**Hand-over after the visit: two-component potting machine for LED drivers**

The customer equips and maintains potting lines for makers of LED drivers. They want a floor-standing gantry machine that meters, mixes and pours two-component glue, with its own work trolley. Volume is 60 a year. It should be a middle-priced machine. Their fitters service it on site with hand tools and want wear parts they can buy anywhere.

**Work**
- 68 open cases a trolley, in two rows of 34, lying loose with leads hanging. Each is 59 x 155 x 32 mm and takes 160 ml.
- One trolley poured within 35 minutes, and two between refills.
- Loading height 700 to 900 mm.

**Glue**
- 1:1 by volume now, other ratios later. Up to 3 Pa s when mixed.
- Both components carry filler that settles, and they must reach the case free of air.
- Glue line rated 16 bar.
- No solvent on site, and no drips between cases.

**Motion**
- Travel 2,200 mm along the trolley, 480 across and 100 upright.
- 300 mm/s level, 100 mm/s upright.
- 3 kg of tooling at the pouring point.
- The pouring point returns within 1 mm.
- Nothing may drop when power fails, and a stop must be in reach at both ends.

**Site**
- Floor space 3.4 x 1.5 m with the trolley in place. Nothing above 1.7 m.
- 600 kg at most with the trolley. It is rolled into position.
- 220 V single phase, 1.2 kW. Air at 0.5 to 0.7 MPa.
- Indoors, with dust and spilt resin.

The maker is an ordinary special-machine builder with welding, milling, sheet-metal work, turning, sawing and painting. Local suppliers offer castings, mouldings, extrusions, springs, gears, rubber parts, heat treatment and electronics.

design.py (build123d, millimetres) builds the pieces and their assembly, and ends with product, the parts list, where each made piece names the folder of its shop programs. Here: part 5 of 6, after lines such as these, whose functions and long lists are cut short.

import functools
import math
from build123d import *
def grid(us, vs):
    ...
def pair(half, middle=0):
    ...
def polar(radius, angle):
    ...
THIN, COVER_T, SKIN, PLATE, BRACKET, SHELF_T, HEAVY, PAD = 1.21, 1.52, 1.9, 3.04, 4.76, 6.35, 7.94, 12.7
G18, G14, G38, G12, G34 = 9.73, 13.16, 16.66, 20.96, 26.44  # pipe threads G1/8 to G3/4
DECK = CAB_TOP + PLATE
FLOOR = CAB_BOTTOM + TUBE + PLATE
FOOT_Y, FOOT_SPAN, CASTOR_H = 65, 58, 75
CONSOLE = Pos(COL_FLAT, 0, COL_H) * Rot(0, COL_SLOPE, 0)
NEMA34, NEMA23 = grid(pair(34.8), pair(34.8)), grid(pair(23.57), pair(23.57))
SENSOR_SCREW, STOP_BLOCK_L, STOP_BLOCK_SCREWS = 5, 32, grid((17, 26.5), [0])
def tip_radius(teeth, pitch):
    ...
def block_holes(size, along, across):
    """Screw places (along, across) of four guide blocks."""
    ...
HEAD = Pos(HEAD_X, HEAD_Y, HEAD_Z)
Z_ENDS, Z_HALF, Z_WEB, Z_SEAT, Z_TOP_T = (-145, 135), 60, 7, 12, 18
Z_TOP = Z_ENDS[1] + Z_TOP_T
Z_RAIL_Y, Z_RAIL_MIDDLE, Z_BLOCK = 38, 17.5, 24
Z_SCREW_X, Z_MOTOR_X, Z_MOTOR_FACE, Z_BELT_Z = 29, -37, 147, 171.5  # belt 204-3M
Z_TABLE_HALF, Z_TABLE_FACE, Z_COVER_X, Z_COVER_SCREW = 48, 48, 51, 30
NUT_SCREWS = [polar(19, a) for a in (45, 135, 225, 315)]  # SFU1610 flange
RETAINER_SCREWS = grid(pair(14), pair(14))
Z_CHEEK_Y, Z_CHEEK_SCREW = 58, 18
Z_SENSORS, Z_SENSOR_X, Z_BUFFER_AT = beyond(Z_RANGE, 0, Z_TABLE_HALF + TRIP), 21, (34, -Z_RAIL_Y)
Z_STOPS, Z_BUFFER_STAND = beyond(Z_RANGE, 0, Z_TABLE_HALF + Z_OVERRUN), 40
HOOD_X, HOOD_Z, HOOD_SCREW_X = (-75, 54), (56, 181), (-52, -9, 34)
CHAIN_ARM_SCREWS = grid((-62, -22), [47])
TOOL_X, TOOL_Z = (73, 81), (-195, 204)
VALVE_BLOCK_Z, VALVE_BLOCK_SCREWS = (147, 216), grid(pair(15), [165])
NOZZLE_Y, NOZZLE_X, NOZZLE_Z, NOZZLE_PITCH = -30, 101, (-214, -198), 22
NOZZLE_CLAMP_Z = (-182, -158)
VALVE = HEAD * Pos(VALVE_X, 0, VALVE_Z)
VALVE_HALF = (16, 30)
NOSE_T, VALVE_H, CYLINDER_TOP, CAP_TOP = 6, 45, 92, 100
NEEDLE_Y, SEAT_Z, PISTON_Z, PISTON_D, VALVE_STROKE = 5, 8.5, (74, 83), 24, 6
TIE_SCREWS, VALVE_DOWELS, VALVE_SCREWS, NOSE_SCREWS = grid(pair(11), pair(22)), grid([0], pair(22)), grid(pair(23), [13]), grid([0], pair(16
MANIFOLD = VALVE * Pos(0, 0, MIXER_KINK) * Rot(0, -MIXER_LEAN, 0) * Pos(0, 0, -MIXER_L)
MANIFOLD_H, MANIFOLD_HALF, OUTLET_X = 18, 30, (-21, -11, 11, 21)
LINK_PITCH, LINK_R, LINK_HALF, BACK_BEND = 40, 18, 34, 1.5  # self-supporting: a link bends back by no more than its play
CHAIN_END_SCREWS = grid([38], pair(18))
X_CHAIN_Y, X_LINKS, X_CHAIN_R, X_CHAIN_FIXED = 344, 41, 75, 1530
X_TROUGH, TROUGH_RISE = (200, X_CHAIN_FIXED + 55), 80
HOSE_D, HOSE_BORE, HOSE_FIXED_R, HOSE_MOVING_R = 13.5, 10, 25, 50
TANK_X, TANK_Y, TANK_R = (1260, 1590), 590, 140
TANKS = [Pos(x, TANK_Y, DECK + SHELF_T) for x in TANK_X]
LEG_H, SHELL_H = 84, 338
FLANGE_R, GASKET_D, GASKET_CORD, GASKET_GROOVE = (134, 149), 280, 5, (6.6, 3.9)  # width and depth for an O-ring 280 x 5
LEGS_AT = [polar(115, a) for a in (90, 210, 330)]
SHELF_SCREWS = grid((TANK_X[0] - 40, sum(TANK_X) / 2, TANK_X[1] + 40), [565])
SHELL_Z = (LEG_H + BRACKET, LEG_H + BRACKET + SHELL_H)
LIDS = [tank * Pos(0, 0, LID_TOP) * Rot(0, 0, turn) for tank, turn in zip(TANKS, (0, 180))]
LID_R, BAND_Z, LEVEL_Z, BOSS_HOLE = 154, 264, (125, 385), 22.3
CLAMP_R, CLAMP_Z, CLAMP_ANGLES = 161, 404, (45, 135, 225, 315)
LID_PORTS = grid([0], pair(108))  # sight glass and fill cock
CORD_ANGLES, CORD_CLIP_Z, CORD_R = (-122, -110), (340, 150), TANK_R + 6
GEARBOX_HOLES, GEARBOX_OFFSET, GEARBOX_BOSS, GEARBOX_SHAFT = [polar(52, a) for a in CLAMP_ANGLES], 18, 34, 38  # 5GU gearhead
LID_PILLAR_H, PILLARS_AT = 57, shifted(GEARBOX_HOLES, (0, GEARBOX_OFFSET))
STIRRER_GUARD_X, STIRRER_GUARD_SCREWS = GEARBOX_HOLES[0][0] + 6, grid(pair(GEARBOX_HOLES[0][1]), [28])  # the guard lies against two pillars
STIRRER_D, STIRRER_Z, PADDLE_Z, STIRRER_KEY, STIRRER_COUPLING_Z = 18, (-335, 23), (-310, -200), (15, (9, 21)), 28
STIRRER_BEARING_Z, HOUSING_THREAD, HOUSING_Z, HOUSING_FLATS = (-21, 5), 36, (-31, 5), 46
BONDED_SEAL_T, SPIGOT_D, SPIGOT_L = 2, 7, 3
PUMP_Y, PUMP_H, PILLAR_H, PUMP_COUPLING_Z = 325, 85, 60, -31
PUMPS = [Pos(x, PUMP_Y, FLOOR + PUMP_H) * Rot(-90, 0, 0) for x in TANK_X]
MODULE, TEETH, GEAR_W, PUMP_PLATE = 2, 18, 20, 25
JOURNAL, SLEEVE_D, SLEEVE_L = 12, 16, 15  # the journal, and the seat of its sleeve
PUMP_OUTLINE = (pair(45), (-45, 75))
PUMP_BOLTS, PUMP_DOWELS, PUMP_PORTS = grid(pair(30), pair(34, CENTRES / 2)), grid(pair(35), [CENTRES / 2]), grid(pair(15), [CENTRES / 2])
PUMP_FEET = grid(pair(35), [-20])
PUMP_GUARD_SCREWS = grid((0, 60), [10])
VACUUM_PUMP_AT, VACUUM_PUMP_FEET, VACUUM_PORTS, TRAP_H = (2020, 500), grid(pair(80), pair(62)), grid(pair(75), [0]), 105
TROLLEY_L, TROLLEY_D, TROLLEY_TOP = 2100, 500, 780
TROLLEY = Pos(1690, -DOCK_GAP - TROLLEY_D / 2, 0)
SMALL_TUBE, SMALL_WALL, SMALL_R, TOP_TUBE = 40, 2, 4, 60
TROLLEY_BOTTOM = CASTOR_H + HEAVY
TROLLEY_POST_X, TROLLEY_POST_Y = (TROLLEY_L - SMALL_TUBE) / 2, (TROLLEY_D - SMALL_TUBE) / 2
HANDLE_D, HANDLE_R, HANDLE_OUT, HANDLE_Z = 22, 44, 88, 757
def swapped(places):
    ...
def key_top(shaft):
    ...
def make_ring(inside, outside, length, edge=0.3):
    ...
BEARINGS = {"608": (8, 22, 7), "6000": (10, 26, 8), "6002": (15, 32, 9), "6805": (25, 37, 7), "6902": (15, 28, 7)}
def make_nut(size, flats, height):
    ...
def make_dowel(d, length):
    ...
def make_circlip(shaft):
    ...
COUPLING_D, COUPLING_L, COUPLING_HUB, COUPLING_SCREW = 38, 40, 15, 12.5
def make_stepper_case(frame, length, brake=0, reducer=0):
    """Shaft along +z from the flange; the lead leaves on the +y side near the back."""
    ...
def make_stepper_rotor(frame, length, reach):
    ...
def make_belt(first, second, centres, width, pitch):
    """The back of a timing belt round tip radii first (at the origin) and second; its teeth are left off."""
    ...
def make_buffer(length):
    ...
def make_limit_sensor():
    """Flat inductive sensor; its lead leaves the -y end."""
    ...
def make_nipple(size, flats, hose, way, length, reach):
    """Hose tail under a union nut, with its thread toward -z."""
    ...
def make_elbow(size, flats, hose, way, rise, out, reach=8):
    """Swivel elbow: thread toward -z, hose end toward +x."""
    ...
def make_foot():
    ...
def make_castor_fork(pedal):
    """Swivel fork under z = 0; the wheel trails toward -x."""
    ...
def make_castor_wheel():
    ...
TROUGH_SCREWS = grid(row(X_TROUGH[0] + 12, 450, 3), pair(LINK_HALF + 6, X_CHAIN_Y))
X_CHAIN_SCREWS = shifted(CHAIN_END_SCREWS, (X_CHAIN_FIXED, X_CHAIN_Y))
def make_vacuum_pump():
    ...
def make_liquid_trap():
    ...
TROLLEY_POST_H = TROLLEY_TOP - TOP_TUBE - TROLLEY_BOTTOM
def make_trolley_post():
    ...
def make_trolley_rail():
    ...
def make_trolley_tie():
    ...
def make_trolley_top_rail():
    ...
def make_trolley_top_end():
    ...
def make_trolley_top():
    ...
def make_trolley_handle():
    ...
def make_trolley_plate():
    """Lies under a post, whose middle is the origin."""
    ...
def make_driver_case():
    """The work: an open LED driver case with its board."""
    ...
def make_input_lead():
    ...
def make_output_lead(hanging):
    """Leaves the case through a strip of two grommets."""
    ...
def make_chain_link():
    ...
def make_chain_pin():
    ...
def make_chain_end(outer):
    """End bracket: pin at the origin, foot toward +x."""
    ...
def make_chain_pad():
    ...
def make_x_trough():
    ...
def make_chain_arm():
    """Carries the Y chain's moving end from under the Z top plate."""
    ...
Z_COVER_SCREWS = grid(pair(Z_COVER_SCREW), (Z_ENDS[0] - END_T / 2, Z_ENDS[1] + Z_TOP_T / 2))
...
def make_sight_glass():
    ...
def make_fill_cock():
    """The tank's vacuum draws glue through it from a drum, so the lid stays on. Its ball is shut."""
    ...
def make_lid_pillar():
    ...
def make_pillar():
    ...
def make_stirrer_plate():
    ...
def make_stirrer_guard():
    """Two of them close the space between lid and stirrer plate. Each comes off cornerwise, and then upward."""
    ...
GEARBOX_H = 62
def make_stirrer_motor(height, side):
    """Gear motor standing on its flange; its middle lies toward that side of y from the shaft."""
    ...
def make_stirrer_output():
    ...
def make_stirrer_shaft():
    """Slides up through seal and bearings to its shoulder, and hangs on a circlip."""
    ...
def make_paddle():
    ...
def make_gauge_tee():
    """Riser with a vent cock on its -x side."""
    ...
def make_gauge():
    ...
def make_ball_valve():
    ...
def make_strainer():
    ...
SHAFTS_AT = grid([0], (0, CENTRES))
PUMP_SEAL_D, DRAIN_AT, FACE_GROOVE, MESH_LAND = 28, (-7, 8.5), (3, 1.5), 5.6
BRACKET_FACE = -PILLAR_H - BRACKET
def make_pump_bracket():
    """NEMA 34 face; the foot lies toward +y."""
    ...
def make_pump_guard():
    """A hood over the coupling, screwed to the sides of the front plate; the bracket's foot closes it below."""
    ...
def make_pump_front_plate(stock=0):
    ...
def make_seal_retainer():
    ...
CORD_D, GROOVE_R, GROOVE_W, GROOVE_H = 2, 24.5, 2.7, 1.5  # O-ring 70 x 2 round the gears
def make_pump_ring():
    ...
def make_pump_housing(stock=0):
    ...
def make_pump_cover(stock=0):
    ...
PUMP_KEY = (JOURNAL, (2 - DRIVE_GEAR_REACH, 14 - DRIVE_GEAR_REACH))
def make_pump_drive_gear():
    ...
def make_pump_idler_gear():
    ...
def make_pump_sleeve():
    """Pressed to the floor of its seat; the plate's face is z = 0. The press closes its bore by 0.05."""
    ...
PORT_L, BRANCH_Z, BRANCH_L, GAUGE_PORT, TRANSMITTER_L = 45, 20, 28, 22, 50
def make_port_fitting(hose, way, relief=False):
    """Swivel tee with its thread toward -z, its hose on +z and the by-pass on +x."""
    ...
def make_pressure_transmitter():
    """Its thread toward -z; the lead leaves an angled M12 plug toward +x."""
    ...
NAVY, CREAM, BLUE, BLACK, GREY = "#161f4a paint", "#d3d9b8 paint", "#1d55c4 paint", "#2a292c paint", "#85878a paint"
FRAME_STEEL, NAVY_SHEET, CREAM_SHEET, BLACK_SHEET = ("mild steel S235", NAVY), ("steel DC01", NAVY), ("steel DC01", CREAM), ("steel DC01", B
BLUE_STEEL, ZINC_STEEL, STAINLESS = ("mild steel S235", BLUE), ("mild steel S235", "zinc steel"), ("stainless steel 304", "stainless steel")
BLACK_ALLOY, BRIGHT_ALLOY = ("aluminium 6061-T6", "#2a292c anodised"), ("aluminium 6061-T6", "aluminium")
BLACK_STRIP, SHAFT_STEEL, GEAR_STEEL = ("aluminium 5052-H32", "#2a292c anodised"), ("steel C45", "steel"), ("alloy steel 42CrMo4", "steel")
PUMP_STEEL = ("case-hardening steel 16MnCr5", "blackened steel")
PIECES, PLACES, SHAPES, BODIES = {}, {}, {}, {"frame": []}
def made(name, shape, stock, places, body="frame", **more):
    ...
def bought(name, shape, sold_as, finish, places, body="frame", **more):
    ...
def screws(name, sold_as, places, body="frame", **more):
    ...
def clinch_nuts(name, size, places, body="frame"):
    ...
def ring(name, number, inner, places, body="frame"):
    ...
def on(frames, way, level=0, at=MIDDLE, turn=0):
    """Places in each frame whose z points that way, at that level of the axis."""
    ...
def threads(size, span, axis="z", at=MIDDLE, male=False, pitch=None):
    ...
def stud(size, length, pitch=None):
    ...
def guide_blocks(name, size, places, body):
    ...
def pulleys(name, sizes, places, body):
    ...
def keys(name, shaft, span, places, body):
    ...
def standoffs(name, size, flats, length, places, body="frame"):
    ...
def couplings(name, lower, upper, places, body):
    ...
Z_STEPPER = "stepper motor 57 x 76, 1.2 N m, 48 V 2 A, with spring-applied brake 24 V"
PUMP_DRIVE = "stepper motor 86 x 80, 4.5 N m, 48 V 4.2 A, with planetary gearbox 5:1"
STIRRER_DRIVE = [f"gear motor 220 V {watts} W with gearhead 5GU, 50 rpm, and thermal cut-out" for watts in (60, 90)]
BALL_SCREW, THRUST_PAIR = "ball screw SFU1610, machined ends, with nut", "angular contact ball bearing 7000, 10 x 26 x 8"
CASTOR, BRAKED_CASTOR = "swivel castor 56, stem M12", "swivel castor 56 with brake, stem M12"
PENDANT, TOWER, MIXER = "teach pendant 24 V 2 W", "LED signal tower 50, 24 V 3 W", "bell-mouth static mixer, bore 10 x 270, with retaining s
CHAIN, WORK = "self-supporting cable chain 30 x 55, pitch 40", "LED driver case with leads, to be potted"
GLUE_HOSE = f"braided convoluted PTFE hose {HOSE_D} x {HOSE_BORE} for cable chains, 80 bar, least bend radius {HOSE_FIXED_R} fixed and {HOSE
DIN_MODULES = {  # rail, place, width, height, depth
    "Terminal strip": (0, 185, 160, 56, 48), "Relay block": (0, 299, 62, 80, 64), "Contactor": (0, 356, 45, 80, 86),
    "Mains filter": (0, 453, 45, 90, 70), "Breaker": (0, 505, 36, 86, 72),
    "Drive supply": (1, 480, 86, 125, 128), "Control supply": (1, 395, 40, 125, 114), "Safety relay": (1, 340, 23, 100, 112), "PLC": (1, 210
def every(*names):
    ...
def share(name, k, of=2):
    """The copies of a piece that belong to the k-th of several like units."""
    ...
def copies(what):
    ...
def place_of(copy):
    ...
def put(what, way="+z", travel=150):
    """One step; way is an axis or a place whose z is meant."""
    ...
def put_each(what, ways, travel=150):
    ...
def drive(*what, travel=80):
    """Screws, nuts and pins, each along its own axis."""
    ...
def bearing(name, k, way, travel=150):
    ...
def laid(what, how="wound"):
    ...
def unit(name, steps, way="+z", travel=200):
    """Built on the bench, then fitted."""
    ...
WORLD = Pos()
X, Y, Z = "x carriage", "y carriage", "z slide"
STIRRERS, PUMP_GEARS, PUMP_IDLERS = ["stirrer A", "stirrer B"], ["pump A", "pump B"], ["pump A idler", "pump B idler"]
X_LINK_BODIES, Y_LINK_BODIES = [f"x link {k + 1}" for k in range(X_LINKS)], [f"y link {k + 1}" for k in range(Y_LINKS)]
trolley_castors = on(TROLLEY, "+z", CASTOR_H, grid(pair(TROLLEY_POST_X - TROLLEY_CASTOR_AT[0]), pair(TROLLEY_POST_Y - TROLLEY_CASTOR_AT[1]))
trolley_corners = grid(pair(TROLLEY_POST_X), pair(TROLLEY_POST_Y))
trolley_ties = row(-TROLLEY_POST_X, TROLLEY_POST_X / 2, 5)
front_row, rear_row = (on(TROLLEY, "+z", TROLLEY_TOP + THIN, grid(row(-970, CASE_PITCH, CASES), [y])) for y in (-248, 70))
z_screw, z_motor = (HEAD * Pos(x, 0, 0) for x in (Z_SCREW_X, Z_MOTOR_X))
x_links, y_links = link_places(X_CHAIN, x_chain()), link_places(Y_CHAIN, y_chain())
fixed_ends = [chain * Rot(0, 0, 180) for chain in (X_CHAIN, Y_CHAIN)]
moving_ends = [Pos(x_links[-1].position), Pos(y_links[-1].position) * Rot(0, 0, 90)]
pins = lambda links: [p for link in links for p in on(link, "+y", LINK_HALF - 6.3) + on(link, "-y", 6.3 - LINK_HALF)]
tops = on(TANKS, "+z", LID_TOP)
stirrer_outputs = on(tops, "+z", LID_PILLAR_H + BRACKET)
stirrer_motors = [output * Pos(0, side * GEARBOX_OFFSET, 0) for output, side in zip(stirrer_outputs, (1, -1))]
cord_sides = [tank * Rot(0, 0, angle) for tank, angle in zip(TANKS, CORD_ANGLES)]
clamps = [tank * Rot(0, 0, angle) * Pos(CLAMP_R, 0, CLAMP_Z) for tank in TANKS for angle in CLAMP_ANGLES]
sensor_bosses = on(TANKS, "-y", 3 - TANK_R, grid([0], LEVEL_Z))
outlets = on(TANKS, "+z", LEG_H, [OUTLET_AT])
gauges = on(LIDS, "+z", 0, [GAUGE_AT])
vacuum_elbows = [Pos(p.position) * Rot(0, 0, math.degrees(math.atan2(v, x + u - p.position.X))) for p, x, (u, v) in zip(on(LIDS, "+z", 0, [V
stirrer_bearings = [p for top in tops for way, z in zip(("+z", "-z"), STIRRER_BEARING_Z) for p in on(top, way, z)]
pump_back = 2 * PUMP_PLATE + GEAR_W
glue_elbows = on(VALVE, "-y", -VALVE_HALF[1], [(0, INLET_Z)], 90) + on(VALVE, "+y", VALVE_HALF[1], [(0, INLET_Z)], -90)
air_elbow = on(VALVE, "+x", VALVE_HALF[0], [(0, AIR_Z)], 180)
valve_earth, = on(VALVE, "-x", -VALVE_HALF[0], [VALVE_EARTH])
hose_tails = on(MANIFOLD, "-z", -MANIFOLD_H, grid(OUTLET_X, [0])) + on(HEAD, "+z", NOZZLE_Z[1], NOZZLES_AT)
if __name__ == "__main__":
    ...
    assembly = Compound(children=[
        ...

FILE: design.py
        *made("Bearing retainer", make_bearing_retainer(), ZINC_STEEL, on(z_screw, "+z", Z_ENDS[1]), Y),  # Bearing retainer
        *screws("Retainer screw", "ISO4762 M3x10", on(z_screw, "-z", Z_ENDS[1] - PLATE, RETAINER_SCREWS), Y),  # Retainer screw
        *bought("Ball screw", make_ball_screw(), BALL_SCREW, "steel", [z_screw], "z screw", grams=440, threads=threads(10, (Z_TOP - 1, Z_TOP + 6.3), male=True, pitch=1)),  # Ball screw
        *bought("Circlip", make_circlip(10), "circlip DIN 471 10 x 1", "blackened steel", on(z_screw, "+z", Z_ENDS[0] - 9.4), "z screw", material="spring steel", flexible=True),  # Circlip
        *made("Screw spacer", make_screw_spacer(), STAINLESS, on(z_screw, "+z", Z_TOP - 2), "z screw"),  # Screw spacer
        *bought("Screw locknut", make_nut(10, 16, 5), "ISO4035 M10x1", "zinc steel", on(z_screw, "+z", Z_TOP + 1), "z screw"),  # Screw locknut
        *bought("Z motor", make_stepper_case(57, 76, brake=30), Z_STEPPER, "aluminium", on(z_motor, "+z", Z_MOTOR_FACE, turn=90), Y, grams=1150, threads=threads(4, (0, -10), at=NEMA23)),  # Z motor
        *bought("Z rotor", make_stepper_rotor(57, 76, 27), Z_STEPPER, "steel", on(z_motor, "+z", Z_MOTOR_FACE), "z rotor", grams=250),  # Z rotor
        *screws("Z motor screw", "ISO4762 M4x12", on(z_motor, "+z", Z_TOP, NEMA23), Y),  # Z motor screw
        *pulleys("Z pulley", (24, 3, 9, 8, 18, 6, 3, -9), on([z_screw, z_motor], "+z", Z_BELT_Z), ["z screw", "z rotor"]),  # Z pulley
        *screws("Z set screw", "ISO4026 M3x5", on(PLACES["Z pulley"], "+x", 8, [(0, -9)]), ["z screw", "z rotor"]),  # Z set screw
        *bought("Z belt", make_belt(tip_radius(24, 3), tip_radius(24, 3), Z_SCREW_X - Z_MOTOR_X, 9, 3), "timing belt HTD 204-3M-9", "black rubber", on(z_motor, "+z", Z_BELT_Z), Y, material="rubber"),  # Z belt
        *standoffs("Buffer standoff", 6, 13, Z_BUFFER_STAND, on(HEAD, "+z", Z_ENDS[0], [Z_BUFFER_AT]), Y),  # Buffer standoff
        *bought("Z lower buffer", make_buffer(Z_STOPS[0] - Z_ENDS[0] - Z_BUFFER_STAND), "polyurethane buffer 20 x 30, stud M6", "#b98a3c rubber", on(PLACES["Buffer standoff"], "+z", Z_BUFFER_STAND), Y, grams=16, threads=stud(6, 7)),  # Z lower buffer
        *bought("Z upper buffer", make_buffer(Z_ENDS[1] - Z_STOPS[1]), "polyurethane buffer 20 x 8, stud M6", "#b98a3c rubber", on(HEAD, "-z", Z_ENDS[1], [Z_BUFFER_AT]), Y, grams=8, threads=stud(6, 7)),  # Z upper buffer
        *bought("Z sensor", make_limit_sensor(), "inductive proximity sensor 24 V, flat, senses 5 mm before its end", "#d8d8d0 plastic", on(HEAD, "+y", Z_HALF, grid([Z_SENSOR_X], Z_SENSORS), -90), Y, grams=15),  # Z sensor
        *screws("Z sensor screw", "ISO4762 M3x12", on(PLACES["Z sensor"], "+z", 6, grid(pair(SENSOR_SCREW), [0])), Y),  # Z sensor screw
        *made("Z cover", make_z_cover(), BLACK_STRIP, [HEAD * Pos(Z_COVER_X, 0, 0)], Y),  # Z cover
        *screws("Z cover screw", "ISO7380 M4x10", on(HEAD, "+x", Z_COVER_X + PLATE, Z_COVER_SCREWS), Y),  # Z cover screw
        *made("Hood", make_hood(), BLACK_SHEET, [HEAD], Y),  # Hood
        *screws("Hood screw", "ISO7380 M4x8", [p for way, side in (("-y", -1), ("+y", 1)) for p in on(HEAD, way, side * (Z_HALF + THIN), grid(HOOD_SCREW_X, [Z_ENDS[1] + Z_TOP_T / 2]))], Y, finish="zinc steel"),  # Hood screw
        *made("Chain arm", make_chain_arm(), BLACK_SHEET, on(HEAD, "+z", Z_ENDS[1]), Y),  # Chain arm
        *screws("Chain arm screw", "ISO4762 M4x12", on(HEAD, "-z", Z_ENDS[1] - PLATE, CHAIN_ARM_SCREWS), Y),  # Chain arm screw
        # Z slide and dispensing head
        *guide_blocks("Z block", 12, on(HEAD, "+x", Z_SEAT, grid(pair(Z_RAIL_Y), pair(Z_BLOCK))), Z),  # Z block
        *made("Z table", make_z_table(), BLACK_ALLOY, [HEAD], Z),  # Z table
        *screws("Z block screw", "ISO4762 M3x16", on(HEAD, "+x", Z_TABLE_FACE - 10, swapped(block_holes(12, Z_BLOCK, Z_RAIL_Y))), Z),  # Z block screw
        *bought("Ball nut", make_ball_nut(), BALL_SCREW, "steel", on(z_screw, "+z", -Z_TABLE_HALF), Z, grams=230),  # Ball nut
        *screws("Ball nut screw", "ISO4762 M5x20", on(z_screw, "-z", -Z_TABLE_HALF - 10, NUT_SCREWS), Z),  # Ball nut screw
        *made("Z cheek", make_z_cheek(), BLACK_ALLOY, on(HEAD, "+z", 0, grid([Z_TABLE_FACE], pair(Z_CHEEK_Y))), Z),  # Z cheek
        *bought("Tool dowel", make_dowel(5, 40), "ISO2338 5x40", "steel", on(HEAD, "+x", Z_TABLE_FACE - 9, TOOL_DOWELS), Z),  # Tool dowel
        *made("Tool plate", make_tool_plate(), BLACK_ALLOY, [HEAD * Pos(TOOL_X[0], 0, 0)], Z),  # Tool plate
        *screws("Tool plate screw", "ISO4762 M5x40", on(HEAD, "+x", TOOL_X[1], Z_CHEEK_SCREWS), Z),  # Tool plate screw
        *made("Valve block", make_valve_block(), BLACK_ALLOY, [HEAD * Pos(TOOL_X[1], 0, 0)], Z),  # Valve block
        *screws("Valve block screw", "ISO4762 M5x20", on(HEAD, "-x", TOOL_X[0], VALVE_BLOCK_SCREWS), Z),  # Valve block screw
        *made("Nozzle arm", make_nozzle_arm(), BLACK_ALLOY, [HEAD * Pos(TOOL_X[1], NOZZLE_Y, 0)], Z),  # Nozzle arm
        *bought("Wing screw", make_wing_screw(), "wing screw M5 x 15", "black plastic", on(HEAD, "-x", TOOL_X[0], grid([NOZZLE_Y], NOZZLE_CLAMP_Z)), Z, grams=6, threads=stud(5, 15)),  # Wing screw
        *made("Nozzle bar", make_nozzle_bar(), BLACK_ALLOY, [HEAD * Pos(TOOL_X[1] + TOOL_T, NOZZLE_Y, 0)], Z),  # Nozzle bar
        *screws("Nozzle bar screw", "ISO4762 M4x12", on(HEAD * Pos(0, NOZZLE_Y, 0), "-x", TOOL_X[1] + NOZZLE_BAR_SUNK, NOZZLE_BAR_SCREWS), Z),  # Nozzle bar screw
        *bought("Nozzle", make_nozzle(), "dispensing needle 11 gauge with hub M5", "stainless steel", on(HEAD, "+z", NOZZLE_Z[0], NOZZLES_AT), Z, grams=4, threads=threads(5, (0, 6), male=True)),  # Nozzle
        *made("Valve body", make_valve_body(), STAINLESS, [VALVE], Z),  # Valve body
        *screws("Valve screw", "ISO4762 M5x40", on(VALVE, "+x", VALVE_HALF[0], VALVE_SCREWS), Z),  # Valve screw
        *made("Valve seat", make_valve_seat(), ("PTFE", "white plastic"), on(VALVE, "+z", SEAT_Z - SEAT_T, NEEDLES_AT), Z),  # Valve seat
        *made("Valve nose", make_valve_nose(), STAINLESS, [VALVE], Z, threads=threads(NOSE_THREAD, (-2.5, NOSE_SHOULDER), male=True)),  # Valve nose
        *screws("Nose screw", "ISO4762 M4x12", on(VALVE, "-z", 0, NOSE_SCREWS), Z, finish="stainless steel"),  # Nose screw
        *made("Guide bush", make_guide_bush(), ("acetal (POM)", "white plastic"), on(VALVE, "-z", VALVE_H, NEEDLES_AT), Z),  # Guide bush
        *bought("Needle O-ring", make_o_ring(3.8, 2), "ORING 4x2", "black rubber", on(PLACES["Guide bush"], "+z", BUSH_L + SEAL_GROOVE / 2) + on(VALVE, "+z", SEAT_Z + SEAL_GROOVE / 2, NEEDLES_AT), Z, material="rubber FKM"),  # Needle O-ring
        *bought("Valve dowel", make_dowel(4, 10), "ISO2338 4x10", "steel", on(VALVE, "+z", VALVE_H - 5, VALVE_DOWELS), Z),  # Valve dowel
        *made("Valve cylinder", make_valve_cylinder(), BRIGHT_ALLOY, [VALVE], Z),  # Valve cylinder
        *made("Valve piston", make_valve_piston(), ("brass C360", "brass"), on(VALVE, "+z", PISTON_Z[0]), "valve piston"),  # Valve piston
        *bought("Piston ring", make_o_ring(PISTON_GROOVE, 2.5), "ORING 19.5x2.5", "black rubber", on(VALVE, "+z", sum(PISTON_Z) / 2), "valve piston", material="rubber NBR"),  # Piston ring
        *made("Valve needle", make_valve_needle(), ("stainless steel 303", "stainless steel"), on(VALVE, "+z", SEAT_Z, NEEDLES_AT), "valve piston"),  # Valve needle
        *made("Needle keeper", make_needle_keeper(), STAINLESS, on(VALVE, "+z", KEEPER_Z), "valve piston"),  # Needle keeper
        *screws("Keeper screw", "ISO4762 M3x6", on(VALVE, "-z", KEEPER_Z, KEEPER_SCREWS), "valve piston"),  # Keeper screw
        *made("Valve spring", make_valve_spring(), ("spring steel", "steel"), on(VALVE, "+z", SPRING_FLOOR), Z),  # Valve spring
        *bought("Cap O-ring", make_o_ring(CAP_RING, CAP_CORD), "ORING 26x1.5", "black rubber", on(VALVE, "+z", CYLINDER_TOP + CAP_RECESS / 2), Z, material="rubber NBR"),  # Cap O-ring
        *made("Valve cap", make_valve_cap(), BRIGHT_ALLOY, [VALVE], Z, threads=threads(6, (CAP_TOP, CYLINDER_TOP + CAP_RECESS))),  # Valve cap
        *bought("Valve earth lug", make_ring(4.3, 9, 1), "ring terminal M4 for 1.5 mm2", "tin", [valve_earth], Z, material="copper"),  # Valve earth lug
        *screws("Valve earth screw", "ISO4762 M4x8", on(valve_earth, "+z", 1), Z, finish="stainless steel"),  # Valve earth screw
        *screws("Tie screw", "ISO4762 M4x60", on(VALVE, "+z", CAP_TOP, TIE_SCREWS), Z, finish="stainless steel"),  # Tie screw
        *bought("Lift screw", make_lift_screw(), "ISO4017 M6x45", "stainless steel", on(VALVE, "+z", PISTON_Z[1] + LIFT_SCREW_L), Z),  # Lift screw
        *bought("Lift locknut", make_nut(6, 10, 5.2), "sealing locknut M6 with polyamide ring", "zinc steel", on(VALVE, "+z", CAP_TOP), Z, material="steel", threads=threads(6, (0, 5.2))),  # Lift locknut
        *bought("Glue elbow", make_elbow(G14, 17, HOSE_D, 8, 14, 24), f"stainless swivel elbow G1/4 with non-return ball, crimped on {GLUE_HOSE}", "stainless steel", glue_elbows, Z, grams=45, threads=stud(G14, 8)),  # Glue elbow
        *bought("Air elbow", make_elbow(5, 9, 8, 2.5, 22, 14, 4), "push-in swivel elbow M5 for tube 6", "black plastic", air_elbow, Z, grams=6, threads=stud(5, 4)),  # Air elbow
        *bought("Mixer sleeve", make_mixer_sleeve(), MIXER, "aluminium", [VALVE], Z, grams=30, threads=threads(NOSE_THREAD, (-1.5, NOSE_SHOULDER - 0.5))),  # Mixer sleeve
        *bought("Mixer tube", make_mixer_tube(), MIXER, "#dcdcdc plastic", [VALVE], Z, material="PP"),  # Mixer tube
        *made("Manifold", make_manifold(), BRIGHT_ALLOY, [MANIFOLD], Z),  # Manifold
        *bought("Mixer fitting", make_mixer_fitting(), "push-in fitting G1/8 for tube 8, with collet clip and FKM seal", "stainless steel", [MANIFOLD], Z, grams=8, threads=stud(G18, 5)),  # Mixer fitting
        *screws("Gallery plug", "ISO4026 M5x5", on(MANIFOLD, "-x", -MANIFOLD_HALF - 0.5, [(0, GALLERY_Z)]) + on(MANIFOLD, "+x", MANIFOLD_HALF + 0.5, [(0, GALLERY_Z)]), Z),  # Gallery plug
        *bought("Drain plug", make_drain_plug(), "brass plug M5", "brass", on(MANIFOLD, "-z", -MANIFOLD_H), Z, grams=4, threads=stud(5, 4)),  # Drain plug
        *bought("Hose tail", make_nipple(5, 8, 6, 3, 12, 4), "hose tail M5 with union nut, for tube 6 x 4", "stainless steel", hose_tails, Z, grams=3, threads=stud(5, 4)),  # Hose tail
        # Cable chains
        *standoffs("Trough standoff", 4, 8, TROUGH_RISE, on(WORLD, "+z", DECK, TROUGH_SCREWS + X_CHAIN_SCREWS)),  # Trough standoff
        *made("X trough", make_x_trough(), BLACK_SHEET, [Pos(0, X_CHAIN_Y, DECK + TROUGH_RISE)]),  # X trough
        *screws("Trough screw", "ISO7380 M4x8", on(WORLD, "+z", DECK + TROUGH_RISE + COVER_T, TROUGH_SCREWS)),  # Trough screw
        *bought("Fixed chain end", make_chain_end(False), CHAIN, "black plastic", fixed_ends, ["frame", X], material="PA6-GF30"),  # Fixed chain end
        *bought("Moving chain end", make_chain_end(True), CHAIN, "black plastic", moving_ends, [X, Y], material="PA6-GF30"),  # Moving chain end
        *made("Chain pad", make_chain_pad(), BLACK_ALLOY, on(moving_ends, "+z", -LINK_R - PAD), [X, Y]),  # Chain pad
        *clinch_nuts("Tray nut", 4, on(fixed_ends[1], "-z", -LINK_R - SKIN, CHAIN_END_SCREWS) + on(moving_ends[0], "-z", -LINK_R - PAD - SKIN, CHAIN_END_SCREWS), X),  # Tray nut
        *clinch_nuts("Chain arm nut", 4, on(moving_ends[1], "-z", -LINK_R - PAD - PLATE, CHAIN_END_SCREWS), Y),  # Chain arm nut
        *screws("Fixed end screw", "ISO7380 M4x10", on(fixed_ends, "+z", 3 - LINK_R, CHAIN_END_SCREWS), ["frame", X]),  # Fixed end screw
        *screws("Moving end screw", "ISO7380 M4x25", on(moving_ends, "+z", 3 - LINK_R, CHAIN_END_SCREWS), [X, Y]),  # Moving end screw
        *bought("X chain link", make_chain_link(), CHAIN, "black plastic", x_links[:-1], X_LINK_BODIES, material="PA6-GF30"),  # X chain link
        *bought("X chain pin", make_chain_pin(), CHAIN, "#f0eedc plastic", pins(x_links), ["frame"] + X_LINK_BODIES, material="acetal (POM)"),  # X chain pin
        *bought("Y chain link", make_chain_link(), CHAIN, "black plastic", y_links[:-1], Y_LINK_BODIES, material="PA6-GF30"),  # Y chain link
        *bought("Y chain pin", make_chain_pin(), CHAIN, "#f0eedc plastic", pins(y_links), [X] + Y_LINK_BODIES, material="acetal (POM)"),  # Y chain pin
        # Tanks
        *made("Tank shelf", make_tank_shelf(), ("mild steel S235", GREY), [Pos(0, 0, DECK)]),  # Tank shelf
        *screws("Shelf screw", "ISO4762 M6x16", on(WORLD, "+z", DECK + SHELF_T, SHELF_SCREWS)),  # Shelf screw
        *made("Tank leg", make_tank_leg(), STAINLESS, on(TANKS, "+z", 0, LEGS_AT)),  # Tank leg
        *screws("Leg screw", "ISO4762 M8x20", on(TANKS, "-z", -SHELF_T, LEGS_AT[:1]) + on(TANKS, "-z", -SHELF_T - PLATE, LEGS_AT[1:])),  # Leg screw
        *made("Tank base", make_tank_base(), STAINLESS, on(TANKS, "+z", LEG_H)),  # Tank base
        *made("Tank outlet", make_tank_outlet(), STAINLESS, outlets, threads=threads(G34, (-OUTLET_L, 16 - OUTLET_L), male=True)),  # Tank outlet
        *made("Tank shell", make_tank_shell(), STAINLESS, on(TANKS, "+z", SHELL_Z[0])),  # Tank shell
        *made("Tank band", make_tank_band(), STAINLESS, on(TANKS, "+z", BAND_Z - BAND_H / 2)),  # Tank band
        *made("Tank flange", make_tank_flange(), STAINLESS, on(TANKS, "+z", SHELL_Z[1])),  # Tank flange
        *made("Sensor boss", make_sensor_boss(), STAINLESS, sensor_bosses),  # Sensor boss
        *bought("Level sensor", make_level_sensor(), "capacitive level sensor G1/4, 24 V", "black plastic", on(sensor_bosses, "+z", 12), grams=30, threads=stud(G14, 12)),  # Level sensor
        *bought("Cord clip", make_cord_clip(), "self-adhesive clip for cable 6", "light grey plastic", [side * Pos(0, 0, z) for side in cord_sides for z in CORD_CLIP_Z], material="PA6"),  # Cord clip
        *made("Clevis", make_clevis(), STAINLESS, on(clamps, "+z", 0, [(TANK_R - CLAMP_R, 0)])),  # Clevis
        *made("Clevis rib", make_clevis_rib(), STAINLESS, on(PLACES["Clevis"], "+z", 0, grid([0], pair((RIB_GAP + BRACKET) / 2)))),  # Clevis rib
        *bought("Clevis pin", make_dowel(8, 50), "ISO2338 8x50", "stainless steel", on(clamps, "+y", -25), material="stainless steel 304"),  # Clevis pin
        *bought("Swing bolt", make_swing_bolt(), "stainless eye bolt DIN 444 M8", "stainless steel", clamps, grams=28, threads=threads(8, (20, SWING_BOLT_L), male=True)),  # Swing bolt
        *bought("Eye nut", make_eye_nut(), "stainless eye nut DIN 582 M8", "stainless steel", on(tops, "+z", 0, [polar(CLAMP_R, a) for a in CLAMP_ANGLES]), grams=50, threads=threads(8, (0, 11))),  # Eye nut
        *bought("Lid gasket", make_o_ring(GASKET_D, GASKET_CORD), "ORING 280x5", "black rubber", on(tops, "+z", -HEAVY - GASKET_GROOVE[1] / 2), material="rubber FKM"),  # Lid gasket
        *made("Tank lid", make_tank_lid(), STAINLESS, LIDS, threads=threads(HOUSING_THREAD, (0, -HEAVY))),  # Tank lid
        *bought("Sight glass", make_sight_glass(), "stainless sight glass plug G3/4, for vacuum", "stainless steel", on(tops, "+z", 0, LID_PORTS[:1]), grams=60, threads=stud(G34, 8)),  # Sight glass
        *bought("Fill cock", make_fill_cock(), "stainless ball valve G3/4 with tail for hose 20", "stainless steel", on(tops, "+z", 0, LID_PORTS[1:]), grams=300, threads=stud(G34, 8)),  # Fill cock
        *made("Lid pillar", make_lid_pillar(), STAINLESS, on(LIDS, "+z", 0, PILLARS_AT)),  # Lid pillar
        *bought("Housing seal", make_ring(36.7, 46, BONDED_SEAL_T + 0.4), "bonded seal M36, FKM", "black rubber", on(tops, "+z", -0.2), material="rubber FKM"),  # Housing seal

        *made("Seal housing", make_seal_housing(), STAINLESS, on(tops, "+z", BONDED_SEAL_T), threads=threads(HOUSING_THREAD, (-2.5, -12), male=True)),  # Seal housing
        *bought("Stirrer seal", make_ring(STIRRER_D - 0.4, 30.2, 7), "lip seal 18 x 30 x 7, FKM, for vacuum", "black rubber", on(PLACES["Seal housing"], "+z", HOUSING_Z[0]), material="rubber FKM"),  # Stirrer seal
        *ring("Stirrer bearing outer", "6902", False, stirrer_bearings),  # Stirrer bearing outer
        *ring("Stirrer bearing inner", "6902", True, stirrer_bearings, STIRRERS),  # Stirrer bearing inner
        *made("Stirrer spacer", make_stirrer_spacer(), STAINLESS, on(stirrer_bearings[::2], "+z", BEARINGS["6902"][2]), STIRRERS),  # Stirrer spacer
        *made("Stirrer shaft", make_stirrer_shaft(), STAINLESS, tops, STIRRERS),  # Stirrer shaft
        *made("Paddle", make_paddle(), STAINLESS, [top * Rot(0, 0, 90 * k) * Pos(0, STIRRER_D / 2, z) for top in tops for k, z in enumerate(PADDLE_Z)], STIRRERS),  # Paddle
        *bought("Stirrer circlip", make_circlip(15), "circlip DIN 471 15 x 1", "blackened steel", on(tops, "+z", STIRRER_BEARING_Z[1]), STIRRERS, material="spring steel", flexible=True),  # Stirrer circlip
        *keys("Stirrer key", *STIRRER_KEY, tops, STIRRERS),  # Stirrer key
        *couplings("Stirrer coupling", 15, 15, on(tops, "+z", STIRRER_COUPLING_Z), STIRRERS),  # Stirrer coupling
        *screws("Stirrer set screw", "ISO4026 M5x8", on(PLACES["Stirrer coupling"], "+x", key_top(15) + 8, grid([0], pair(COUPLING_SCREW))), STIRRERS),  # Stirrer set screw
        *made("Stirrer plate", make_stirrer_plate(), STAINLESS, on(LIDS, "+z", LID_PILLAR_H)),  # Stirrer plate
        *made("Stirrer guard", make_stirrer_guard(), BLACK_SHEET, [lid * Pos(0, GEARBOX_OFFSET, 0) * Rot(0, 0, turn) for lid in LIDS for turn in (0, 180)]),  # Stirrer guard
        *screws("Stirrer guard screw", "ISO7380 M4x8", on(PLACES["Stirrer guard"], "+x", STIRRER_GUARD_X + COVER_T, STIRRER_GUARD_SCREWS)),  # Stirrer guard screw
        *bought("Stirrer motor A", make_stirrer_motor(160, 1), STIRRER_DRIVE[0], "#9a9a98 paint", stirrer_motors[:1], grams=3600),  # Stirrer motor A
        *bought("Stirrer output A", make_stirrer_output(), STIRRER_DRIVE[0], "steel", stirrer_outputs[:1], STIRRERS[0], grams=300),  # Stirrer output A
        *bought("Stirrer motor B", make_stirrer_motor(170, -1), STIRRER_DRIVE[1], "#9a9a98 paint", stirrer_motors[1:], grams=4200),  # Stirrer motor B
        *bought("Stirrer output B", make_stirrer_output(), STIRRER_DRIVE[1], "steel", stirrer_outputs[1:], STIRRERS[1], grams=300),  # Stirrer output B
        *screws("Stirrer motor screw", "ISO4762 M6x75", on(stirrer_motors, "+z", GEARBOX_H, GEARBOX_HOLES), finish="zinc steel"),  # Stirrer motor screw
        *bought("Gauge tee", make_gauge_tee(), "riser tee G1/4 with vent cock and relief valve", "chrome", gauges, grams=160, threads=stud(G14, 8) + threads(G14, (80, 70))),  # Gauge tee
        *bought("Gauge", make_gauge(), "vacuum gauge 50, G1/4", "#55555a paint", [Pos(p.position) for p in gauges], grams=110, threads=threads(G14, (80, 72), male=True)),  # Gauge
        *bought("Vacuum elbow", make_elbow(G38, 24, 18, 11, 84, 34), "stainless swivel elbow G3/8 with clip, for hose 22 x 18", "stainless steel", vacuum_elbows, grams=150, threads=stud(G38, 8)),  # Vacuum elbow
        *bought("Ball valve", make_ball_valve(), "stainless ball valve G3/4", "stainless steel", on(outlets, "+z", 13 - OUTLET_L), grams=380, threads=threads(G34, (0, -15)) + threads(G34, (-62, -47))),  # Ball valve
        *bought("Strainer", make_strainer(), "stainless Y-strainer G3/4 with union for hose 18 x 14", "stainless steel", on(outlets, "+z", -49 - OUTLET_L), grams=420, threads=threads(G34, (0, 13), male=True)),  # Strainer
        *bought("Vacuum pump", make_vacuum_pump(), "two-head vacuum pump 220 V 180 W with thermal cut-out", GREY, [Pos(*VACUUM_PUMP_AT, FLOOR)], grams=7500, threads=threads(G14, (150, 140), at=VACUUM_PORTS)),  # Vacuum pump
        *bought("Liquid trap", make_liquid_trap(), "vacuum liquid trap with float, G1/4", "clear", on(PLACES["Vacuum pump"], "+z", 150, VACUUM_PORTS), grams=120, threads=stud(G14, 8)),  # Liquid trap
        *screws("Vacuum pump screw", "ISO4762 M6x16", on(PLACES["Vacuum pump"], "+z", 6, VACUUM_PUMP_FEET)),  # Vacuum pump screw
        # Metering pumps
        *made("Pump bracket", make_pump_bracket(), ZINC_STEEL, PUMPS),  # Pump bracket
        *screws("Pump foot screw", "ISO4762 M6x12", on(PUMPS, "-y", PUMP_H - BRACKET, PUMP_FEET)),  # Pump foot screw
        *made("Pump guard", make_pump_guard(), BLACK_SHEET, PUMPS),  # Pump guard
        *screws("Pump guard screw", "ISO7380 M4x8", [p for pump in PUMPS for way, side in (("+x", 1), ("-x", -1)) for p in on(pump, way, side * (PUMP_OUTLINE[0][1] + COVER_T), PUMP_GUARD_SCREWS)]),  # Pump guard screw
        *bought("Pump motor", make_stepper_case(86, 80, reducer=65), PUMP_DRIVE, BLACK, on(PUMPS, "+z", BRACKET_FACE, turn=180), grams=3500),  # Pump motor
        *bought("Pump motor output", make_stepper_rotor(86, 145, 28), PUMP_DRIVE, "steel", on(PUMPS, "+z", BRACKET_FACE), PUMP_GEARS, grams=900),  # Pump motor output
        *screws("Pump motor screw", "ISO4762 M6x25", on(PUMPS, "-z", BRACKET_FACE - 10, NEMA34)),  # Pump motor screw
        *made("Pillar", make_pillar(), ("stainless steel 303", "stainless steel"), on(PUMPS, "-z", 0, NEMA34), threads=threads(6, (-1.6, -7.5), male=True) + threads(6, (PILLAR_H, PILLAR_H - 13))),  # Pillar
        *made("Pump front plate", make_pump_front_plate(), PUMP_STEEL, PUMPS, threads=threads(6, (0, 9), at=NEMA34) + threads(8, (PUMP_PLATE, 0), at=PUMP_BOLTS)),  # Pump front plate
        *made("Pump housing", make_pump_housing(), PUMP_STEEL, on(PUMPS, "+z", PUMP_PLATE)),  # Pump housing
        *made("Pump cover", make_pump_cover(), PUMP_STEEL, on(PUMPS, "+z", PUMP_PLATE + GEAR_W)),  # Pump cover
        *made("Pump sleeve", make_pump_sleeve(), ("phosphor bronze", "bronze"), [p for pump in PUMPS for p in on(pump, "-z", PUMP_PLATE, SHAFTS_AT) + on(pump, "+z", PUMP_PLATE + GEAR_W, SHAFTS_AT)]),  # Pump sleeve
        *bought("Pump seal", make_ring(JOURNAL - 0.4, PUMP_SEAL_D + 0.2, 7), "lip seal 12 x 28 x 7, FKM with PTFE lip, for 10 bar", "black rubber", PUMPS, material="rubber FKM"),  # Pump seal
        *made("Seal retainer", make_seal_retainer(), ZINC_STEEL, PUMPS),  # Seal retainer
        *screws("Seal retainer screw", "ISO4762 M3x10", on(PUMPS, "-z", -PLATE, RETAINER_SCREWS)),  # Seal retainer screw
        *bought("Pump O-ring", make_pump_ring(), "O-ring 70 x 2, FKM", "black rubber", [p for pump in PUMPS for z in pair((GEAR_W - GROOVE_H) / 2, PUMP_PLATE + GEAR_W / 2) for p in on(pump, "+z", z)], material="rubber FKM"),  # Pump O-ring
        *made("Pump drive gear", make_pump_drive_gear(), GEAR_STEEL, on(PUMPS, "+z", PUMP_PLATE), PUMP_GEARS),  # Pump drive gear
        *made("Pump idler gear", make_pump_idler_gear(), GEAR_STEEL, on(PUMPS, "+z", PUMP_PLATE, SHAFTS_AT[1:], 180 / TEETH), PUMP_IDLERS),  # Pump idler gear
        *bought("Pump dowel", make_dowel(5, 50), "ISO2338 5x50", "steel", on(PUMPS, "+z", 10, PUMP_DOWELS)),  # Pump dowel
        *screws("Pump bolt", "ISO4762 M8x60", on(PUMPS, "+z", pump_back, PUMP_BOLTS)),  # Pump bolt
        *keys("Pump key", *PUMP_KEY, PLACES["Pump drive gear"], PUMP_GEARS),  # Pump key
        *couplings("Pump coupling", 14, JOURNAL, on(PUMPS, "+z", PUMP_COUPLING_Z), PUMP_GEARS),  # Pump coupling
        *screws("Pump set screw", "ISO4026 M5x8", [p for c in PLACES["Pump coupling"] for d, z in zip((14, JOURNAL), pair(COUPLING_SCREW)) for p in on(c, "+x", key_top(d) + 8, [(0, z)])], PUMP_GEARS),  # Pump set screw
        *bought("Suction tee", make_port_fitting(18, 11), "stainless swivel tee G3/8 with unions for hoses 18 and 10", "stainless steel", on(PUMPS, "+z", pump_back, PUMP_PORTS[:1], 180), grams=110, threads=stud(G38, 8)),  # Suction tee
        *bought("Relief valve", make_port_fitting(HOSE_D, HOSE_BORE, True), f"stainless in-line relief valve G3/8, swivel, set to 16 bar, with gauge port and unions for hoses {HOSE_D} and 10", "stainless steel", on(PUMPS, "+z", pump_back, PUMP_PORTS[1:]), grams=210, threads=stud(G38, 8) + threads(G14, (-GAUGE_PORT, 10 - GAUGE_PORT), "y", [(0, BRANCH_Z)])),  # Relief valve
        *bought("Pressure transmitter", make_pressure_transmitter(), "flush pressure sensor G1/4, 25 bar, 24 V, 4 to 20 mA", "stainless steel", on(PLACES["Relief valve"], "-y", -GAUGE_PORT, [(0, BRANCH_Z)]), grams=80, threads=stud(G14, 9)),  # Pressure transmitter
        # Trolley and work
        *made("Trolley post", make_trolley_post(), BLUE_STEEL, on(TROLLEY, "+z", TROLLEY_BOTTOM + TROLLEY_POST_H / 2, grid(trolley_ties[::2], pair(TROLLEY_POST_Y)))),  # Trolley post
        *made("Trolley rail", make_trolley_rail(), BLUE_STEEL, on(TROLLEY, "+z", TROLLEY_BOTTOM + SMALL_TUBE / 2, grid(trolley_ties[1::2], pair(TROLLEY_POST_Y)))),  # Trolley rail
        *made("Trolley tie", make_trolley_tie(), BLUE_STEEL, on(TROLLEY, "+z", TROLLEY_BOTTOM + SMALL_TUBE / 2, grid(trolley_ties, [0])) + on(TROLLEY, "+z", TROLLEY_TOP - SMALL_TUBE / 2, grid(trolley_ties[1:4], [0]))),  # Trolley tie
        *made("Trolley top rail", make_trolley_top_rail(), BLUE_STEEL, [TROLLEY * Rot(0, 0, turn) * Pos(0, -TROLLEY_POST_Y, TROLLEY_TOP - TOP_TUBE / 2) for turn in (0, 180)]),  # Trolley top rail
        *made("Trolley top end", make_trolley_top_end(), BLUE_STEEL, [TROLLEY * Rot(0, 0, turn) * Pos(0, -TROLLEY_POST_X, TROLLEY_TOP - TOP_TUBE / 2) for turn in (-90, 90)]),  # Trolley top end
        *made("Trolley top", make_trolley_top(), BLUE_STEEL, on(TROLLEY, "+z", TROLLEY_TOP)),  # Trolley top
        *made("Trolley handle", make_trolley_handle(), BLUE_STEEL, [TROLLEY * Rot(0, 0, turn) * Pos(TROLLEY_L / 2, 0, HANDLE_Z) for turn in (180, 0)]),  # Trolley handle
        *made("Trolley plate", make_trolley_plate(), BLUE_STEEL, [TROLLEY * Pos(x, y, CASTOR_H + HEAVY / 2) * Rot(180 * (y > 0), 180 * (x > 0), 0) for x, y in trolley_corners + grid([-70], pair(TROLLEY_POST_Y))]),  # Trolley plate
        *bought("Trolley foot", make_foot(), "levelling foot M16 x 90", "blackened steel", on(TROLLEY, "+z", 0, trolley_corners), grams=330, threads=threads(16, (26, 115), male=True)),  # Trolley foot
        *bought("Trolley locknut", make_nut(16, 24, 8), "ISO4035 M16", "zinc steel", on(TROLLEY, "-z", CASTOR_H, trolley_corners)),  # Trolley locknut
        *bought("Trolley castor fork", make_castor_fork(True), BRAKED_CASTOR, "zinc steel", trolley_castors, grams=300, threads=threads(12, (0, 14), male=True)),  # Trolley castor fork
        *bought("Trolley castor wheel", make_castor_wheel(), BRAKED_CASTOR, "black plastic", on(trolley_castors, "+y", 0, [(-25, 28 - CASTOR_H)]), grams=90),  # Trolley castor wheel
        *bought("Trolley castor nut", make_nut(12, 18, 6), "ISO4035 M12", "zinc steel", on(trolley_castors, "+z", HEAVY)),  # Trolley castor nut
        *bought("Work case", make_driver_case(), WORK, "#a9adae plastic", front_row + rear_row, grams=110, prop=True),  # Work case
        *bought("Work input lead", make_input_lead(), WORK, "#c8c8cc plastic", front_row, grams=5, prop=True),  # Work input lead
        *bought("Work hanging lead", make_output_lead(True), WORK, "black plastic", front_row, grams=6, prop=True),  # Work hanging lead
        *bought("Work lying lead", make_output_lead(False), WORK, "#3a3a3c plastic", rear_row, grams=4, prop=True),  # Work lying lead
    ])

    def pump_steps(k):
        n, sleeves = k + 1, share("Pump sleeve", k)
        cover = put(f"Pump cover-{n}") + put(sleeves[2:], "-y")
        pump = (put(f"Pump front plate-{n}") + put(sleeves[:2], "+y") + put(f"Pump seal-{n}", "-y") + put(f"Seal retainer-{n}", "-y")
                + drive(share("Seal retainer screw", k), share("Pump dowel", k)) + unit(f"pump housing {n}", put(f"Pump housing-{n}") + put_each(share("Pump O-ring", k), ("-y", "+y")), "+y")
                + put(f"Pump drive gear-{n}", "+y") + put(f"Pump idler gear-{n}", "+y") + unit(f"pump cover {n}", cover, "+y")
                + drive(share("Pump bolt", k), f"Suction tee-{n}", f"Relief valve-{n}", f"Pressure transmitter-{n}", share("Pillar", k))
                + put(f"Pump key-{n}", "+x") + put(f"Pump coupling-{n}", "-y"))
        return (unit(f"pump {n}", pump, "+y", 100) + put([f"Pump motor-{n}", f"Pump motor output-{n}"], "-y", 300)
                + drive(share("Pump motor screw", k), share("Pump set screw", k)) + put(f"Pump guard-{n}") + drive(share("Pump guard screw", k)))

    def clamp_steps(k):
        n, (outward,) = k + 1, on(clamps[k], "+x")
        fork = put(f"Clevis-{n}") + put(share("Clevis rib", k, len(clamps)), outward)
        return unit(f"clevis {n}", fork, outward) + put(f"Swing bolt-{n}", outward) + drive(f"Clevis pin-{n}")

    def tank_steps(k):
        n = k + 1
        stirrer = put(f"Stirrer shaft-{n}") + put_each(share("Paddle", k), ("+y", "-x"))
        guards = [{"put": [guard], "path": [list((place_of(guard) * Pos(12, -12, 0)).position - place_of(guard).position), [0, 0, 250]]} for guard in share("Stirrer guard", k)]
        housing = (put(f"Seal housing-{n}") + bearing("Stirrer bearing", 2 * n - 1, "-z") + put(f"Stirrer spacer-{n}")
                   + bearing("Stirrer bearing", 2 * n, "+z") + put(f"Stirrer seal-{n}", "-z"))
        lid = (unit(f"welded lid {n}", put(f"Tank lid-{n}") + put(share("Lid pillar", k))) + put(f"Housing seal-{n}") + unit(f"seal housing {n}", housing)
               + unit(f"stirrer {n}", stirrer, "-z") + put(f"Stirrer circlip-{n}") + put(f"Stirrer key-{n}", "+x")
               + put(f"Stirrer coupling-{n}") + put(f"Fill cock-{n}") + put(f"Stirrer plate-{n}") + put([f"Stirrer motor {'AB'[k]}", f"Stirrer output {'AB'[k]}"])
               + drive(share("Stirrer motor screw", k), share("Stirrer set screw", k)) + guards + drive(share("Stirrer guard screw", k), f"Gauge tee-{n}", f"Gauge-{n}", f"Vacuum elbow-{n}", f"Sight glass-{n}"))
        vessel = (put(f"Tank base-{n}") + put(share("Tank leg", k) + [f"Tank outlet-{n}"], "-z") + put(f"Tank shell-{n}") + put(f"Tank band-{n}", "+z", 250) + put(f"Tank flange-{n}")
                  + drive(share("Sensor boss", k)) + [step for j in range(4 * k, 4 * n) for step in clamp_steps(j)]
                  + drive(share("Level sensor", k)) + put(share("Cord clip", k), *on(cord_sides[k], "+x")))
        return (unit(f"tank {n}", vessel) + put(f"Lid gasket-{n}") + unit(f"lid {n}", lid, "+z", 400) + drive(share("Eye nut", k))
                + put(f"Ball valve-{n}", "-z") + put(f"Strainer-{n}", "-z"))

    def with_nuts(wall, way):
        return unit(wall.lower(), put(wall) + drive(column_nuts[wall]), way)

    def earthed(n):
        return drive(*[f"{name}-{n}" for name in ("Earth stud", "Toothed washer", "Earth lug", "Earth nut")], travel=30)

    def linked(axis, n):
        links = f"{axis} chain link"
        return unit(f"{axis} chain", put(f"Fixed chain end-{n}") + put_each(links, on(PLACES[links], "+x"), 45) + put(f"Moving chain end-{n}") + drive(f"{axis} chain pin"))

    column_nuts = {wall: every("Column nut")[some] for wall, some in (("Column body", slice(0, 6, 2)), ("Console", slice(1, 6, 2)), ("Column door", slice(6, 8)), ("Column rear", slice(8, 12)))}
    frame_steps = (
        put("Frame rail") + put("Frame tie") + put("Foot plate", "-z") + put(["Frame post", "Stop post"]) + unit("floor", put("Floor pan") + drive("Floor nut"), "+z", 700) + put("Catch strip", "-y")
        + put("Top rail") + put("Dock boss", "-y") + put("Bearer") + put("Foot locknut", "-z") + put("Levelling foot", "-z")
        + [step for fork, wheel in zip(every("Castor fork"), every("Castor wheel")) for step in put([fork, wheel], "-z")]
        + [{"put": every("Castor nut")[k::2], "path": [[0, 0, 12], [0, inward, 0], [0, 0, -80]]} for k, inward in enumerate((90, -90))]
        + drive("Post rivet nut", "Stop rivet nut", travel=20) + earthed(4)
        + put(["Pump bracket", "Vacuum pump"]) + drive("Pump foot screw", "Vacuum pump screw", "Liquid trap") + pump_steps(0) + pump_steps(1)
        + unit("deck", put("Deck") + drive("Deck nut", "Shelf nut") + earthed(5)) + drive("Deck screw", "Grommet", "Deck grommet strip"))
    x_steps = (
        put("Beam shim") + put("X beam") + drive("Beam bolt") + put("X rail") + drive("X rail screw") + put("X block", "+x", 600)
        + put("X sensor") + drive("X sensor screw")
        + unit("x drive", put("X shaft") + put("X drive key", "+x") + put("X drive pulley", "-y") + drive("X shaft set screw-1") + bearing("X bearing", 1, "-y") + bearing("X bearing", 2, "+y")
               + put_each("Bearing block", ("-y", "+y")))
        + put("Guard wall", "+y", 60) + put("X reduction key", "+x") + put("X large pulley", "+y") + drive("X shaft set screw-2")
        + unit("x tensioner", put("X idler") + bearing("X idler bearing", 1, "-y") + bearing("X idler bearing", 2, "+y") + put("Idler axle", "+y")
               + put_each("Axle spacer", ("-y", "+y")) + put_each("Idler block", ("-y", "+y")) + drive("X buffer-1"))
        + put("X stop block") + drive("Block bolt", "X stop screw", "X buffer-2") + unit("x table", put("X table") + put("X flag", "-z") + drive("Flag screw"))
        + drive("X block screw", "Cheek dowel") + laid("X belt") + put("X belt clamp") + drive("X clamp screw")
        + unit("x motor", put(["X motor", "X rotor"]) + put("X motor pulley", "-y") + drive("X motor set screw") + put("X motor plate", "-y") + drive("X motor screw"))
        + drive("X motor plate screw") + laid("Reduction belt") + put("Belt guard") + drive("Guard screw")
        + put_each("X end plate", ("-x", "+x")) + drive("X end screw", "Tension screw")
        + put("X cover") + drive("X cover screw") + put_each("Carriage cheek", ("-y", "+y")) + drive("Cheek screw"))
    y_steps = (
        unit("arm", put("Y beam") + drive("Arm dowel") + put("Saddle", "-z") + put("Gusset") + drive("Arm screw", "Gusset screw")) + drive("Saddle screw")
        + put("Y rail", "+x") + drive("Y rail screw") + put("Y block", "-y", 550) + put(["Y sensor", "Y stop block"], "+x") + drive("Y sensor screw", "Y stop screw", "Y buffer")
        + unit("y drive", put("Y shaft") + bearing("Y bearing", 1, "-x") + put("Y key", "-z") + put("Y pulley", "+x") + drive("Y set screw"), "+x")
        + put(["Y motor", "Y rotor"], "-x") + drive("Y motor screw", "Bridge dowel") + put("Y tensioner", "-y") + put("Idler foot", "+x")
        + unit("y idler", put("Y idler") + bearing("Y idler bearing", 1, "-x") + put("Idler spacer-1", "+x") + bearing("Y idler bearing", 2, "+x"), "+x")
        + put("Idler spacer-2", "+x") + drive("Y idler screw")
        + laid("Y belt") + unit("y bridge", put("Y bridge") + bearing("Y end bearing", 1, "-x"), "+x") + drive("Bridge screw")
        + put("Y belt jaw", "+x") + put("Y belt clamp", "+x") + drive("Y clamp screw") + put("Y table", "+x") + drive("Y block screw", "Jaw screw")
        + put_each("Y end plate", ("-y", "+y")) + drive("Y end screw", "Y tension screw") + put("Y cover", "+x") + drive("Y cover screw")
        + unit("y tray", put("Y tray") + drive("Tray nut", "Tray grommet") + earthed(6)) + drive("Tray screw"))
    z_steps = (
        drive("Z base dowel") + put("Z base", "+x") + drive("Z base screw") + put("Z rail", "+x") + drive("Z rail screw") + put("Z block", "+z", 200)
        + unit("z table", put(["Ball screw", "Ball nut"]) + put("Z table", "+z", 250) + drive("Ball nut screw"), "+x") + drive("Z block screw")
        + unit("z foot", put("Z foot plate") + bearing("Z foot bearing", 1, "+z") + drive("Buffer standoff", "Z lower buffer"), "-z") + drive("Z foot screw") + put("Circlip", "-z")
        + unit("z top", put("Z top plate") + bearing("Thrust bearing", 2, "-z") + bearing("Thrust bearing", 1, "-z") + put("Bearing retainer", "-z") + unit("chain arm", put("Chain arm") + drive("Chain arm nut"), "-z")
               + drive("Retainer screw", "Chain arm screw", "Z upper buffer") + put(["Z motor", "Z rotor"], "-z") + drive("Z motor screw") + put("Z pulley-2") + drive("Z set screw-2"))
        + drive("Z top screw", "Screw spacer", "Screw locknut", "Z pulley-1", "Z set screw-1") + laid("Z belt") + put("Z sensor", "+y", 60) + drive("Z sensor screw")
        + put("Z cover", "+x") + drive("Z cover screw") + put("Hood") + drive("Hood screw"))
    valve_steps = (
        put("Valve body") + put(share("Needle O-ring", 1), "-z") + put("Valve seat", "-z") + put("Valve nose", "-z") + drive("Nose screw")
        + put(share("Needle O-ring", 0)) + put("Guide bush") + drive("Valve dowel") + put("Valve cylinder") + put("Valve spring")
        + unit("valve piston", put("Needle keeper") + put_each("Valve needle", ("-y", "+y")) + put("Valve piston") + drive("Keeper screw") + put("Piston ring")) + put("Cap O-ring") + put("Valve cap")
        + drive("Tie screw", "Lift locknut", "Lift screw", "Glue elbow", "Air elbow", "Valve earth lug", "Valve earth screw"))
    head_steps = (
        drive("Tool dowel") + put("Z cheek", "+x")
        + unit("tool plate", put("Nozzle arm") + put("Nozzle bar", "+x") + drive("Nozzle bar screw", share("Hose tail", 1)) + put("Nozzle", "-z") + put("Tool plate", "-x")
               + put("Valve block", "+x") + drive("Wing screw", "Valve block screw"), "+x") + drive("Tool plate screw")
        + unit("valve", valve_steps + put(["Mixer sleeve", "Mixer tube"], "-z")
               + unit("manifold", put("Manifold") + drive("Mixer fitting", "Gallery plug", "Drain plug", share("Hose tail", 0)), hose_tails[0], 30), "+x") + drive("Valve screw"))
    chain_steps = (
        drive("Trough standoff") + put("X trough") + drive("Trough screw") + put("Chain pad")
        + linked("X", 1) + linked("Y", 2) + drive("Moving end screw", travel=40)
        + [{"put": share("Fixed end screw", k), "path": [[0, 0, 45], [aside, 0, 0]]} for k, aside in enumerate((400, -200))])
    gear_steps = (
        put("Gear plate") + drive("Device nut", "Standoff nut") + earthed(1) + put(["Stepper driver", "DIN rail"], "+x") + drive("Device screw", "Board standoff")
        + put("Rail end clamp-5", "+y") + put(list(DIN_MODULES), "+x") + put_each("Rail end clamp", ("-y", "+y") * 2, 50) + put("Motion board", "+x") + drive("Board screw"))
    column_steps = (
        unit("column", with_nuts("Column body", "+z") + put("Plate boss", "+x") + with_nuts("Console", "+z") + put("Column front", "-y") + with_nuts("Column rear", "+y"), "+x")
        + drive("Column screw") + earthed(2) + put("Column grommet strip", "+x", 250) + put("Blind grommet", "-y")
        + put("Fan", "+y") + put("Fan guard", "-y") + put(["Air regulator", "Solenoid valve"], "+y")
        + drive("Fan screw", "Regulator screw", "Solenoid screw", "Gland", "Pendant socket", "Gland nut", "Touch screen", "Stop button-1", "Push button", "Isolator knob")
        + [{"put": copies(["Stop contacts-1", "Button contacts"]), "path": [list(-20 * CONSOLE.z_axis.direction), [0, 0, -150], [200, 0, 0]]},
           {"put": every("Isolator"), "path": [[0, -20, 0], [200, 0, 0]]}]
        + unit("gear plate", gear_steps, "+x", 250) + drive("Gear plate screw") + unit("door", put("Column door") + drive(column_nuts["Column door"]) + earthed(3) + put("Cradle", "+x") + drive("Cradle screw"), "+x") + drive("Door screw")
        + put(["Pendant case", "Pendant bezel", "Pendant screen", "Pendant keypad"]) + put("Mains plug"))
    panel_steps = (
        put(["Wide rear panel", "Middle rear panel"], "+y") + unit("end panel", put("End panel") + drive("Stop button-2") + put("Stop contacts-2", "+x"), "-x") + drive("Rear panel screw", "End panel screw")
        + drive("Magnetic catch", "Dock magnet") + put(["Wide front panel", "Middle front panel"], "-y") + put(["Recessed pull", "Card holder", "Document pocket", "Warning plate"], "-y")
        + put_each(["Stop spacer", "Stop bar"], ["-y"] * 3) + drive("Stop bar screw"))
    trolley_steps = (
        put("Trolley post") + put("Trolley rail") + put(every("Trolley tie")[:5]) + put("Trolley top rail") + put("Trolley top end") + put(every("Trolley tie")[5:]) + put("Trolley top")
        + put_each("Trolley handle", ("-x", "+x")) + put("Trolley plate", "-z") + put("Trolley locknut", "-z") + put("Trolley foot", "-z")
        + [step for fork, wheel in zip(every("Trolley castor fork"), every("Trolley castor wheel")) for step in put([fork, wheel], "-z")] + drive("Trolley castor nut"))

    joins = (
